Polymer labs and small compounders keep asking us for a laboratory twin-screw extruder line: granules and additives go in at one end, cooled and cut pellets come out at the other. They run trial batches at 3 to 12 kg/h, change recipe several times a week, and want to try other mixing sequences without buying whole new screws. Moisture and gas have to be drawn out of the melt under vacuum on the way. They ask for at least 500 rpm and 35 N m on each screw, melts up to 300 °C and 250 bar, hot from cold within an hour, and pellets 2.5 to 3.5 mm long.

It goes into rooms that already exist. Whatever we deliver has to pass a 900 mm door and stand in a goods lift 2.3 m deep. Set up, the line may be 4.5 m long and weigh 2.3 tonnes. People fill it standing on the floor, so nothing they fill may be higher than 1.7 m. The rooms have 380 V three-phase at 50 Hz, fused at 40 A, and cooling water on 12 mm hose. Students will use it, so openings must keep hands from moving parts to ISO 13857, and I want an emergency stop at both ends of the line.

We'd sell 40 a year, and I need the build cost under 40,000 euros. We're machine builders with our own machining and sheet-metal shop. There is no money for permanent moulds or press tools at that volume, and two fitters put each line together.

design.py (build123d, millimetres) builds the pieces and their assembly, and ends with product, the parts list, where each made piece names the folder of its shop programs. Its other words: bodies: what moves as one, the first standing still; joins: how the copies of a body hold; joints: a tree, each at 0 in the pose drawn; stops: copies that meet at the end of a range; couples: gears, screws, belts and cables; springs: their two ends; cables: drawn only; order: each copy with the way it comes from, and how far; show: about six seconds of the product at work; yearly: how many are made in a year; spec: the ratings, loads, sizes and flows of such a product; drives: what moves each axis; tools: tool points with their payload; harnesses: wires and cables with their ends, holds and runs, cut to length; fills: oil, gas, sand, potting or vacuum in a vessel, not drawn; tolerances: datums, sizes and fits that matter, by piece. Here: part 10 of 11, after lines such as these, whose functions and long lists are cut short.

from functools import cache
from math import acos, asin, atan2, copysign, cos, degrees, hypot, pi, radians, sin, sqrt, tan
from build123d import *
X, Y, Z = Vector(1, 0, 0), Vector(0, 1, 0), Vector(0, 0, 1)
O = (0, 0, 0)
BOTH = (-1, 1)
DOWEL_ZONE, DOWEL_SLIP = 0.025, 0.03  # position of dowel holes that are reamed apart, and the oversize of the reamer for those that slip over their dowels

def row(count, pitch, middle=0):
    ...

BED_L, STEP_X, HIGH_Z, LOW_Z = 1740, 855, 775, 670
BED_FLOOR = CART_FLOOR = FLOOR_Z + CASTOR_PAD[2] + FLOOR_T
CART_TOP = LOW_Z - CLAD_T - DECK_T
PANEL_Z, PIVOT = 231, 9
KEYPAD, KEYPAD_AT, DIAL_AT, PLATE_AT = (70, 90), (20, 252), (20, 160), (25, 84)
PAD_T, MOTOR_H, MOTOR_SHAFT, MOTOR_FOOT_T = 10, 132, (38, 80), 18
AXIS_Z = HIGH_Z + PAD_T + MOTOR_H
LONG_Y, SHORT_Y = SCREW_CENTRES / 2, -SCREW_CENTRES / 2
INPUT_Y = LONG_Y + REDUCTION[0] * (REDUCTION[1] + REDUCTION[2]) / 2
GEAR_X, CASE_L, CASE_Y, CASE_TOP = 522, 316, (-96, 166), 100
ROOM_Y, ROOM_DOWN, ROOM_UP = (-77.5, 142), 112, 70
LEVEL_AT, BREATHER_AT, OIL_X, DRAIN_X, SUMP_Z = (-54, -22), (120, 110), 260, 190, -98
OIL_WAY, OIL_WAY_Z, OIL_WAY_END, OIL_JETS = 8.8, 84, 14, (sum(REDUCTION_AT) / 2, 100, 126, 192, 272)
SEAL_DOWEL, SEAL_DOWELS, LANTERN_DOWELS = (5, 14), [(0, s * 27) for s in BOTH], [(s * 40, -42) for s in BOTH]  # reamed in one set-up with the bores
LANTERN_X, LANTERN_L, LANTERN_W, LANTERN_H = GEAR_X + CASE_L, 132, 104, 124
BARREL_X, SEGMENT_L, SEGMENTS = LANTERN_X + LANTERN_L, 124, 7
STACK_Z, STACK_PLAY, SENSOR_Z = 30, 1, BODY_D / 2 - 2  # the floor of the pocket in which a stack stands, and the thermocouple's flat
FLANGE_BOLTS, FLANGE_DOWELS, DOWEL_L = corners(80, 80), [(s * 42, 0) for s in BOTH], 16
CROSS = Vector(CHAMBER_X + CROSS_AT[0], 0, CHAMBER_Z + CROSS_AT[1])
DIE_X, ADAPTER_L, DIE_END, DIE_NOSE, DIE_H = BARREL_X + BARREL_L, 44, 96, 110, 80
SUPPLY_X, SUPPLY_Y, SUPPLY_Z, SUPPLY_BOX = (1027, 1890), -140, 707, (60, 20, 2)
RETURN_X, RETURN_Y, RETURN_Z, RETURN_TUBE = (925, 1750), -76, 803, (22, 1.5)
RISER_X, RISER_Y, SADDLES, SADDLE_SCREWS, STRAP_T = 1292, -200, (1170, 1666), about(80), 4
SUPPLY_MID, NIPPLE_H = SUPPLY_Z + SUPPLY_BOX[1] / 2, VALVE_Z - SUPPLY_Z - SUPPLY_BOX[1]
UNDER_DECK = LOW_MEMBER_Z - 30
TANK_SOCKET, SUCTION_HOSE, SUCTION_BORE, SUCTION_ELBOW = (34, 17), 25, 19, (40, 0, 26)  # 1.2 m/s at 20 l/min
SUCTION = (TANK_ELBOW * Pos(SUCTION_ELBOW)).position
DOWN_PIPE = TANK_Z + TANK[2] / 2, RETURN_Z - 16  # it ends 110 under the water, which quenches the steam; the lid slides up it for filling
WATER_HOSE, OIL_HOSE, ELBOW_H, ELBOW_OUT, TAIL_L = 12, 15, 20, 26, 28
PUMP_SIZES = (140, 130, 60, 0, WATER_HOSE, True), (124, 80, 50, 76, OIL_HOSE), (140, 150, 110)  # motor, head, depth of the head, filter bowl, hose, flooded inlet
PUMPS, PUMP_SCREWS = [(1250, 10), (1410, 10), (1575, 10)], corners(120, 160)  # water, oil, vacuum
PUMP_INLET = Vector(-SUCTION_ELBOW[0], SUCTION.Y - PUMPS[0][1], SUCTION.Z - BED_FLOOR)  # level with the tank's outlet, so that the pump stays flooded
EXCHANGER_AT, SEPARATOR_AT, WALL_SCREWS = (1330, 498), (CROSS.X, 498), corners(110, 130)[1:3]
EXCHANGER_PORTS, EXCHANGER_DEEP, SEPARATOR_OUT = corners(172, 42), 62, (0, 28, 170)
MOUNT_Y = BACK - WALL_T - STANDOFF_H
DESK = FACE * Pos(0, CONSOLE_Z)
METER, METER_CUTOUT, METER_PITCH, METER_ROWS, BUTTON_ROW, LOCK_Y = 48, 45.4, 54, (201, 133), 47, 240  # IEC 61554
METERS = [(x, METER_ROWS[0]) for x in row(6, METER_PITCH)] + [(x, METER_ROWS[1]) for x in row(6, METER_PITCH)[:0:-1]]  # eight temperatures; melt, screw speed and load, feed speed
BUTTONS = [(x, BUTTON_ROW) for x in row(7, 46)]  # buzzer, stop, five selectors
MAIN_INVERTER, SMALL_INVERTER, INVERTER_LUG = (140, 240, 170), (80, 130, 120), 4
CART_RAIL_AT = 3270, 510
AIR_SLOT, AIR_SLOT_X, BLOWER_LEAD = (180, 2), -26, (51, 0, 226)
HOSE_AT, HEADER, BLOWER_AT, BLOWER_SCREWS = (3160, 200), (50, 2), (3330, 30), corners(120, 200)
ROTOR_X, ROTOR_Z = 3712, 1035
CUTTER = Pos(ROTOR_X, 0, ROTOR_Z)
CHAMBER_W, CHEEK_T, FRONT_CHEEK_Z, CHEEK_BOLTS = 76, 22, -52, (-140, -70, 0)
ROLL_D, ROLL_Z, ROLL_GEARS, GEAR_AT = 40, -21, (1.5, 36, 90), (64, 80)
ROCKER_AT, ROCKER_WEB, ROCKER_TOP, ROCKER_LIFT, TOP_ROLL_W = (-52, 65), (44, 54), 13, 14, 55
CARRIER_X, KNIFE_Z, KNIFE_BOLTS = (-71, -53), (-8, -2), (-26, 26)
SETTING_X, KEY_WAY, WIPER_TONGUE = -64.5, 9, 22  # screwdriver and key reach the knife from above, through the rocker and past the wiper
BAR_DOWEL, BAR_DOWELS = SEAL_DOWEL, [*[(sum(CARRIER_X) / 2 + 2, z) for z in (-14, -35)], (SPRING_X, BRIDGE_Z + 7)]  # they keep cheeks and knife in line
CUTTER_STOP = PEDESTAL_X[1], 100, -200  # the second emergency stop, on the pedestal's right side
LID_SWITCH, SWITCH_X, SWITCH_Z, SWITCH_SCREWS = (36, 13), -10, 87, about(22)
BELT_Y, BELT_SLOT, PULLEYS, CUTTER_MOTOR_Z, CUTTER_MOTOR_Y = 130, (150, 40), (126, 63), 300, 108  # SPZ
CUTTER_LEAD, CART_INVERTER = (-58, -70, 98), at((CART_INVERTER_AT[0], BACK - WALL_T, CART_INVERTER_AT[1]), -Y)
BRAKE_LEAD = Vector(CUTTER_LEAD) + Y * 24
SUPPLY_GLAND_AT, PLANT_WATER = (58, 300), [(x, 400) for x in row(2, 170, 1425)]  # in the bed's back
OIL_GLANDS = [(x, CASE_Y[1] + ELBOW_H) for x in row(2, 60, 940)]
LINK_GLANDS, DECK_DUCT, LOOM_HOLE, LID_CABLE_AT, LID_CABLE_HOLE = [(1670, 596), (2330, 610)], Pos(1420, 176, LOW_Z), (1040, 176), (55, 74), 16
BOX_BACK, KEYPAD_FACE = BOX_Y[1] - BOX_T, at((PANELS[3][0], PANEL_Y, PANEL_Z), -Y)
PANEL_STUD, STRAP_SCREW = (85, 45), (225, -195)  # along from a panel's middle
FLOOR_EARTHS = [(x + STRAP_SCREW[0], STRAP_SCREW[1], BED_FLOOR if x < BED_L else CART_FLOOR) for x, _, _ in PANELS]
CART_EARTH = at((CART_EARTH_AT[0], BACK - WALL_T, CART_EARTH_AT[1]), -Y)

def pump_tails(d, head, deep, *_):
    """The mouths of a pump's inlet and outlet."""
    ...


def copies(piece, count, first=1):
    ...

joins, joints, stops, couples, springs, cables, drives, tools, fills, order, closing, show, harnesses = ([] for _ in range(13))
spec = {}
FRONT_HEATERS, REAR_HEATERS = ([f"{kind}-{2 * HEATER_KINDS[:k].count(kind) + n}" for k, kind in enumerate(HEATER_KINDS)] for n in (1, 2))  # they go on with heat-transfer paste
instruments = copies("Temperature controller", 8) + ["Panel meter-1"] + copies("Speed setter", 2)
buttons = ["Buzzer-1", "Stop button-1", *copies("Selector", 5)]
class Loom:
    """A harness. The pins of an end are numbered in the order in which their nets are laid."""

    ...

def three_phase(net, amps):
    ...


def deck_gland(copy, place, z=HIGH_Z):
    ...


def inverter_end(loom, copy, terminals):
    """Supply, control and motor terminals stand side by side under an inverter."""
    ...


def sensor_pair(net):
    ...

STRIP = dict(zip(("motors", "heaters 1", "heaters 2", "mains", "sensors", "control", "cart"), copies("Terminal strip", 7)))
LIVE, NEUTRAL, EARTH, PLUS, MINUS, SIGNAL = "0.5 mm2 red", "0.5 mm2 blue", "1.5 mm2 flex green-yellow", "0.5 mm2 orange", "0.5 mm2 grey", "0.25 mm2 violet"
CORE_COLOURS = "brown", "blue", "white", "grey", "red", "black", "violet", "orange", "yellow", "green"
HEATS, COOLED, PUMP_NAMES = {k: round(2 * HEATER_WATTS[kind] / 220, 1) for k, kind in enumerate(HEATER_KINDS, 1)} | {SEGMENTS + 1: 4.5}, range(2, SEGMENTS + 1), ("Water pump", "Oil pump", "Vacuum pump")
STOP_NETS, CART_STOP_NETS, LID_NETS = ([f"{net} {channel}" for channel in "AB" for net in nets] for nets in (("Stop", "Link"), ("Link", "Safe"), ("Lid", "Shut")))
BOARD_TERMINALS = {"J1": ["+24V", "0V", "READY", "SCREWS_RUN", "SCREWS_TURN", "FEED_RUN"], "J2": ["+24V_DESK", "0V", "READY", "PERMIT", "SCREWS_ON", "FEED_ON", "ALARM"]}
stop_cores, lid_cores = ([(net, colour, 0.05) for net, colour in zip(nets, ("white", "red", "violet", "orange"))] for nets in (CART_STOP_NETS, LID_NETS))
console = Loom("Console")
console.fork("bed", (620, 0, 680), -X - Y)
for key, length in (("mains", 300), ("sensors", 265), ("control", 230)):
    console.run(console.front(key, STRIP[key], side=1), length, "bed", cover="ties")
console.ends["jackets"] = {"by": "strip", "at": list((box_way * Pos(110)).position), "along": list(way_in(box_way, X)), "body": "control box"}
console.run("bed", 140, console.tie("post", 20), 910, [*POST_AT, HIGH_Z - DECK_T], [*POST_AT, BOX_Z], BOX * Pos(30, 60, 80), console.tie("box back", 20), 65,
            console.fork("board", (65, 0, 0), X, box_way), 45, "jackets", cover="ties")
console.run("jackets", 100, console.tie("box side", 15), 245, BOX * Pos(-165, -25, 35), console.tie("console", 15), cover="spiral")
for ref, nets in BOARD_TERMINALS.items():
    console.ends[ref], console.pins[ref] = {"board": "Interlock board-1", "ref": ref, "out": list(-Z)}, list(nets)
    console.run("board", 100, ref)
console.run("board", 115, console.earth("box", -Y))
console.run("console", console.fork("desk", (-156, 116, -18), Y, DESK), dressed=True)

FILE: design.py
for name, place, forks, fitted, spots, deep in (("meters", (0, sum(METER_ROWS) / 2, -112), row(3, 2 * METER_PITCH), instruments, METERS, 70), ("buttons", (0, 80, -80), row(3, 92, -23), buttons, BUTTONS, 42)):
    trunk = console.trunk(name, DESK * Pos(place), forks)
    console.run("desk", trunk[0], dressed=True)
    for copy, spot in zip(fitted, spots):
        console.drop(console.end(copy, copy, "ferrule", (*spot, -deep), -Z, DESK), trunk)
console.run("desk", 42, console.earth("console", -Y))
controllers, (melt_meter, screw_meter, feed_meter) = instruments[:8], instruments[8:]
desk_nets = {  # strip: cable, size of its cores, and where each core ends
    "mains": (("8x0.5 cable", 7.4), "0.5 mm2", {"L": controllers[0], "N": controllers[0], **{f"Valve {k}": controllers[k - 1] for k in COOLED}}),
    "sensors": (("20x0.14 screened cable", 7.6), "0.14 mm2", {net: copy for name, copy in [*zip([f"Zone {k} K" for k in HEATS], controllers), ("Melt K", melt_meter), ("Pressure", melt_meter)] for net, _, _ in sensor_pair(name)}),
    "control": (("19x0.25 cable", 8.4), "0.25 mm2", {**{f"Zone {k} on": controllers[k - 1] for k in HEATS}, "Screw speed": screw_meter, "Screw load": screw_meter, "Feed speed": feed_meter,
                                                     **dict.fromkeys(STOP_NETS, "Stop button-1"), **{f"{pump} on": selector for pump, selector in zip(PUMP_NAMES, buttons[2:])}, "All off": buttons[-1]})}
for key, (kind, size, nets) in desk_nets.items():
    cores = [(net, CORE_COLOURS[k % len(CORE_COLOURS)], 0.6 if net in ("L", "N") else 0.05) for k, net in enumerate(nets)]
    console.cable(kind, key, "jackets", cores)
    for core, copy in zip(cores, nets.values()):
        console.singles(size, "jackets", copy, [core])
console.cable(("6x0.5 cable", 6.8), "control", "J1", [(net, colour, 0.5) for net, colour in zip(BOARD_TERMINALS["J1"], CORE_COLOURS)])
for copy, kind, length, nets in (("Main inverter-1", ("7x0.25 screened cable", 6.1), 590, ("Oil runs", "READY", "SCREWS_RUN", "SCREWS_TURN", "Screw speed", "Screw load", "0V")),
                                 ("Small inverter-1", ("3x0.25 screened cable", 4.9), 630, ("FEED_RUN", "Feed speed", "0V"))):
    console.run("post", length, inverter_end(console, copy, "control"))
    console.cable(kind, f"{copy[:-2]} control", "control", [(net, colour, 0.05) for net, colour in zip(nets, CORE_COLOURS)])
console.wire("L", LIVE, 0.6, *instruments)
console.wire("N", NEUTRAL, 0.3, *instruments)
console.wire("PE", EARTH, 0, "mains", "earth box", "earth console")
console.wire("+24V_DESK", PLUS, 0.4, "J2", *buttons[2:])
for k, pair in enumerate(zip(buttons[2:], buttons[3:]), 1):
    console.wire(f"Selector {k} off", SIGNAL, 0.05, *pair)
console.wire("0V", MINUS, 0.2, "J2", "Buzzer-1", *controllers, screw_meter, feed_meter)
chain = ["J2", *controllers, melt_meter, "J2"]
for net, first, second in zip(["READY", *[f"Zone {k} hot" for k in HEATS], "PERMIT"], chain, chain[1:]):
    console.wire(net, SIGNAL, 0.05, first, second)
for net, copy in (("SCREWS_ON", "Selector-4"), ("FEED_ON", "Selector-5"), ("ALARM", "Buzzer-1")):
    console.wire(net, SIGNAL, 0.05, "J2", copy)

# Cart: cutter, blower, keypad and lid switch
cart = Loom("Cart")
cart_trunk = Pos(CART_RAIL_AT[0], 110, 460)
trunk = cart.trunk("rail", cart_trunk, (80, 170))
cart.run(cart.front("strip", STRIP["cart"], 12), cart_trunk * Pos(-30), trunk[0], dressed=True)
for key, copy in (("breaker", "Motor breaker-5"), ("contactor", "Contactor-4"), ("relay", "Safety relay-2"), ("cutter", "Contactor-5")):
    cart.drop(cart.front(key, copy), trunk)
for terminals, length in (("supply", 125), ("control", 105)):
    cart.run(trunk[1], length, inverter_end(cart, "Small inverter-2", terminals))
cart.run(trunk[0], 145, cart.end("earth", "Earth screw-1", "ring M5", O, -X, CART_EARTH, row=list(-Y)))
cart.run(trunk[0], 135, cart.end("blower", "Blower-1", "lead", Vector(*BLOWER_AT, CART_FLOOR) + BLOWER_LEAD, X))
cart.run(trunk[1], 240, cart.end("brake", "Cutter motor-1", "lead", BRAKE_LEAD + (ROTOR_X, CUTTER_MOTOR_Y, CUTTER_MOTOR_Z), -X))
cart.phases("Cart", 1, 2, "breaker", "strip", "cutter")
cart.phases("Cutter", 1, 2, "cutter", "Small inverter supply")
cart.cable(("2x0.75 cable", 5.4), "brake", "cutter", three_phase("Cutter", 0.1)[:2])
cart.wire("+24V", PLUS, 0.3, "strip", "relay")
cart.wire("0V", MINUS, 0.3, "strip", "relay", "cutter", "Small inverter control")
cart.wire("Cutter on", SIGNAL, 0.1, "relay", "cutter")
cart.wire("Torque on", SIGNAL, 0.05, "relay", "Small inverter control")
cart.phases("Blower fused", 1, 1.4, "breaker", "contactor")
cart.phases("Blower", 1, 1.4, "contactor", "blower")
cart.wire("PE", EARTH, 0, "earth", "strip", "Small inverter supply", "blower")
for net, kind in (("Cutter runs", PLUS), ("Cutter 0V", MINUS)):
    cart.wire(net, kind, 0.1, "Small inverter control", "contactor")
keypad = Loom("Keypad")
keypad.run(keypad.end("inverter", "Small inverter-2", "ferrule", (0, -40, SMALL_INVERTER[2]), Z, CART_INVERTER), 400, keypad.tie("sill", 6), 270, keypad.tie("keypad", 6), cover="spiral")
for copy, place, length, nets in (("Keypad-1", (*KEYPAD_AT, -16), 260, ("+5V", "Cutter 0V", "Data A", "Data B")), ("Speed dial-1", (*DIAL_AT, -42), 175, ("+10V", "Cutter speed", "Cutter 0V"))):
    keypad.run("keypad", length, keypad.end(copy, copy, "ferrule", place, -Z, KEYPAD_FACE), cover="twisted")
    for net in nets:
        keypad.wire(net, SIGNAL, 0.05, "inverter", copy)
lid = Loom("Lid switch", after="Belt-1")
lid.run(lid.end("switch", "Lid switch-1", "lead", (SWITCH_X, CHAMBER_W / 2, SWITCH_Z), Y, CUTTER), 140, lid.tie("cheek", 4.5), 590, [ROTOR_X + LID_CABLE_AT[0], LID_CABLE_AT[1], CART_TOP],
        lid.tie("lid switch", 8), 365, lid.front("relay", "Safety relay-2", side=1))
lid.run(lid.end("stop", "Stop button-2", "ferrule", Vector(CUTTER_STOP) - X * 42, -X, CUTTER), 385, [ROTOR_X + LID_CABLE_AT[0], LID_CABLE_AT[1], CART_TOP], "lid switch")
lid.run("lid switch", 525, [CART_RAIL_AT[0], 90, CART_RAIL_AT[1] + 60], lid.front("strip", STRIP["cart"], side=1))
lid.cable(("4x0.25 cable", 4.5), "relay", "switch", lid_cores)
lid.cable(("4x0.25 cable", 4.5), "strip", "stop", stop_cores)

# An earth strap bonds each panel to its cabinet
for k, (x, y, z) in enumerate(FLOOR_EARTHS, 1):
    strap = Loom(f"Panel earth {k}")
    lugs = strap.end("floor", f"Earth screw-{k + 1}", "ring M5", (x, y, z), -X, row=list(Z), after=f"@earth screw {k + 1}"), strap.earth(f"panel {k}", X)
    strap.run(lugs[0], 250, [x + (PANEL_STUD[0] - STRAP_SCREW[0]) / 2, y, PANEL_Z + PANEL_STUD[1] + 20], lugs[1])
    strap.wire("PE", "2.5 mm2 flex green-yellow", 0, *lugs)


# Hoses
#   barrel water: tank, pump (its bypass opens when all valves are shut), heat exchanger, riser (its valve set to 8 l/min), supply manifold, a valve for each segment, return manifold, and down into the tank
#   plant water: in and out at the bed's back, through the other side of the heat exchanger
#   oil, ISO VG 150: sump, pump and filter, oil way in the gear case's roof; at 20 C the suction side loses under 0.5 bar
#   vacuum: chamber, pipe, separator, pump
def lay_hose(name, kind, first, second, run, **holds):
    line = Loom(name)
    line.holds |= holds
    for key, (copy, place, out) in (("in", first), ("out", second)):
        line.end(key, copy, "fitting", place, out)
    line.run("in", *run, "out")
    line.cable(kind, "in", "out")


WATER_LINE, OIL_LINE = ("PU hose 12x8", WATER_HOSE), ("PA hose 15x12", OIL_HOSE)
water_pump, oil_pump, vacuum_pump = ([(pump, Vector(*place, BED_FLOOR) + mouth, Z) for mouth in pump_tails(*size)]
                                     for pump, place, size in zip(("Water pump-1", "Oil pump-1", "Vacuum pump-1"), PUMPS, PUMP_SIZES))
exchanger = [("Heat exchanger-1", (EXCHANGER_AT[0] + u, MOUNT_Y - EXCHANGER_DEEP - TAIL_L, EXCHANGER_AT[1] + v), -Y) for u, v in EXCHANGER_PORTS]
plant = [(f"Water nipple-{k}", (x, MOUNT_Y - TAIL_L, z), -Y) for k, (x, z) in enumerate(PLANT_WATER, 3)]
sump, oil_way = [(f"Oil nipple-{k}", (GEAR_X + OIL_X + ELBOW_OUT, CASE_Y[1] + ELBOW_H, AXIS_Z + z), X) for k, z in enumerate((SUMP_Z, OIL_WAY_Z), 1)]
riser = "Supply riser-1", (RISER_X, RISER_Y, SUPPLY_MID + UNDER_DECK - SUPPLY_Z), -Z

separator = "Vacuum separator-1", (SEPARATOR_AT[0], MOUNT_Y - SEPARATOR_OUT[2], SEPARATOR_AT[1] + SEPARATOR_OUT[1]), -Y
lay_hose("Water suction", (f"PVC hose {SUCTION_HOSE}x{SUCTION_BORE}", SUCTION_HOSE), ("Tank elbow-1", SUCTION, X), ("Water pump-1", PUMP_INLET + (*PUMPS[0], BED_FLOOR), -X), [217])
lay_hose("Water delivery", WATER_LINE, water_pump[1], exchanger[1], [365])
lay_hose("Cooled water", WATER_LINE, exchanger[3], riser, [420])
lay_hose("Plant water in", WATER_LINE, plant[1], exchanger[2], [245])
lay_hose("Plant water out", WATER_LINE, exchanger[0], plant[0], [250])
lay_hose("Oil suction", OIL_LINE, sump, oil_pump[0], [190, "deck", 760], deck=deck_gland("Hose gland-1", OIL_GLANDS[0], LOW_Z))
lay_hose("Oil delivery", OIL_LINE, oil_way, oil_pump[1], [405, "deck", 745], deck=deck_gland("Hose gland-2", OIL_GLANDS[1], LOW_Z))
lay_hose("Vacuum", WATER_LINE, separator, vacuum_pump[0], [285])

show += [
    {"move": {"swivel clamp": 360, "hopper lid": 80, "dip clamp": 360, "lid knob": 90}, "seconds": 0.5},
    {"move": {"control box": 20, "dip": 45, "rocker": ROCKER_LIFT, "cutter lid": 90}, "seconds": 0.7},
    {"move": {"control box": 0, "dip": 0, "rocker": 0, "cutter lid": 0}, "seconds": 0.7},
    {"move": {"swivel clamp": 0, "hopper lid": 0, "dip clamp": 0, "lid knob": 0}, "seconds": 0.5},
    {"move": {"screws": 1440, "feed": 360, "rotor": 1800}, "seconds": 4, "steady": True},
]
spec |= {
    "size": [3964, 588, 1541],
    "grams": 2000000,
    "volts": 380,
    "watts": 26000,
    "mates": [
        ["Motor pad-1", "IEC 132S base"], ["Motor hub-1", "keyed hub 38"], ["Input shaft-1", "keyed shaft 28"], ["Input shaft-1", "shaft seat 6206"],
        ["Motor shelf-1", "IEC 80 base"], ["Motor pulley-1", "keyed hub 19"], ["Rear cheek-1", "housing seat 6204"], ["Rotor-1", "shaft seat 6204"],
        ["Console-1", "cutout 48"], ["Console-1", "22 hole"], ["Closed segment-1", "G1/8 port"], ["Lower case-1", "G1/2 port"],
    ],
    "loads": [{"in": "Die adapter-1", "bar": 300}, {"in": "Supply manifold-1", "bar": 3}, {"joint": "second screw", "newton_metres": 44}, {"joint": "rotor", "newton_metres": 10}],
    "flows": [
        {"of": "water", "bar": 3, "in": Vector(riser[1]) + Z * 3, "out": (RETURN_X[0] - 16, RETURN_Y, DOWN_PIPE[0] + 3), "bore": 4},
        {"of": "oil", "bar": 2, "in": Vector(oil_way[1]) - X * 3, "out": (GEAR_X + OIL_JETS[-1], SHORT_Y, AXIS_Z + ROOM_UP + 2), "bore": 2.5},
        {"of": "air", "bar": 1, "in": CROSS + Vector(0, -64, -41), "out": Vector(separator[1]) + Y * 3, "open": {"bleed": 90}, "shut": {"bleed": 0}, "bore": 4},
        {"of": "polymer melt", "bar": 300, "in": (DIE_X + 18, 0, AXIS_Z), "out": (DIE_X + DIE_NOSE - 2, 0, AXIS_Z), "bore": 1.5},
    ],
    "work": [{"drive": "screws", "by": "motor", "out": "second screw", "travel": 360, "newtons": 43000, "rated": 86000},
             {"drive": "rotor", "by": "motor", "out": "lower roll", "travel": 144, "newtons": 1200, "rated": 9700}],
    "hot": {heater: 350 for heater in FRONT_HEATERS + REAR_HEATERS + copies("Die heater", 2)},
}


def dowelled(datum, seats):
    """The drawing of a piece that is reamed for its dowels on its own: a point of its joint face, and one in each hole."""
    return {"general": "ISO 2768-mK", "datums": [datum, *seats[:2]], "features": [{"at": seat, "size": "H7", "position": DOWEL_ZONE} for seat in seats]}


def end_seats(x, way, pattern=FLANGE_DOWELS):
    return [(x + way * DOWEL_L / 4, y, z) for y, z in pattern]


def knife_seats(hand, way):
    return [(x, hand * (CHAMBER_W / 2 + way * BAR_DOWEL[1] / 4), z) for x, z in BAR_DOWELS[:2]]


tolerances = {
    "Lower case": dowelled((CASE_L, INPUT_Y, -MOTOR_H / 2), end_seats(CASE_L, -1, LANTERN_DOWELS)),
    "Lantern": dowelled((LANTERN_L, 0, STACK_Z), end_seats(LANTERN_L, -1) + end_seats(0, 1, LANTERN_DOWELS)),
    **{f"{kind} segment": dowelled((SEGMENT_L, 0, STACK_Z), end_seats(SEGMENT_L, -1) + end_seats(0, 1)) for kind in ("Open", "Closed")},
    "Die adapter": dowelled((0, 0, STACK_Z), end_seats(0, 1)),
    **{f"{kind} cheek": dowelled((SETTING_X, hand * CHAMBER_W / 2, 0), knife_seats(hand, 1)) for kind, hand in zip(("Front", "Rear"), BOTH)},
    "Knife carrier": dowelled((CARRIER_X[0] + 3, CHAMBER_W / 2, ROLL_Z), knife_seats(1, -1) + knife_seats(-1, -1)),
    "together": [["Lower case", "Upper case"]],
}
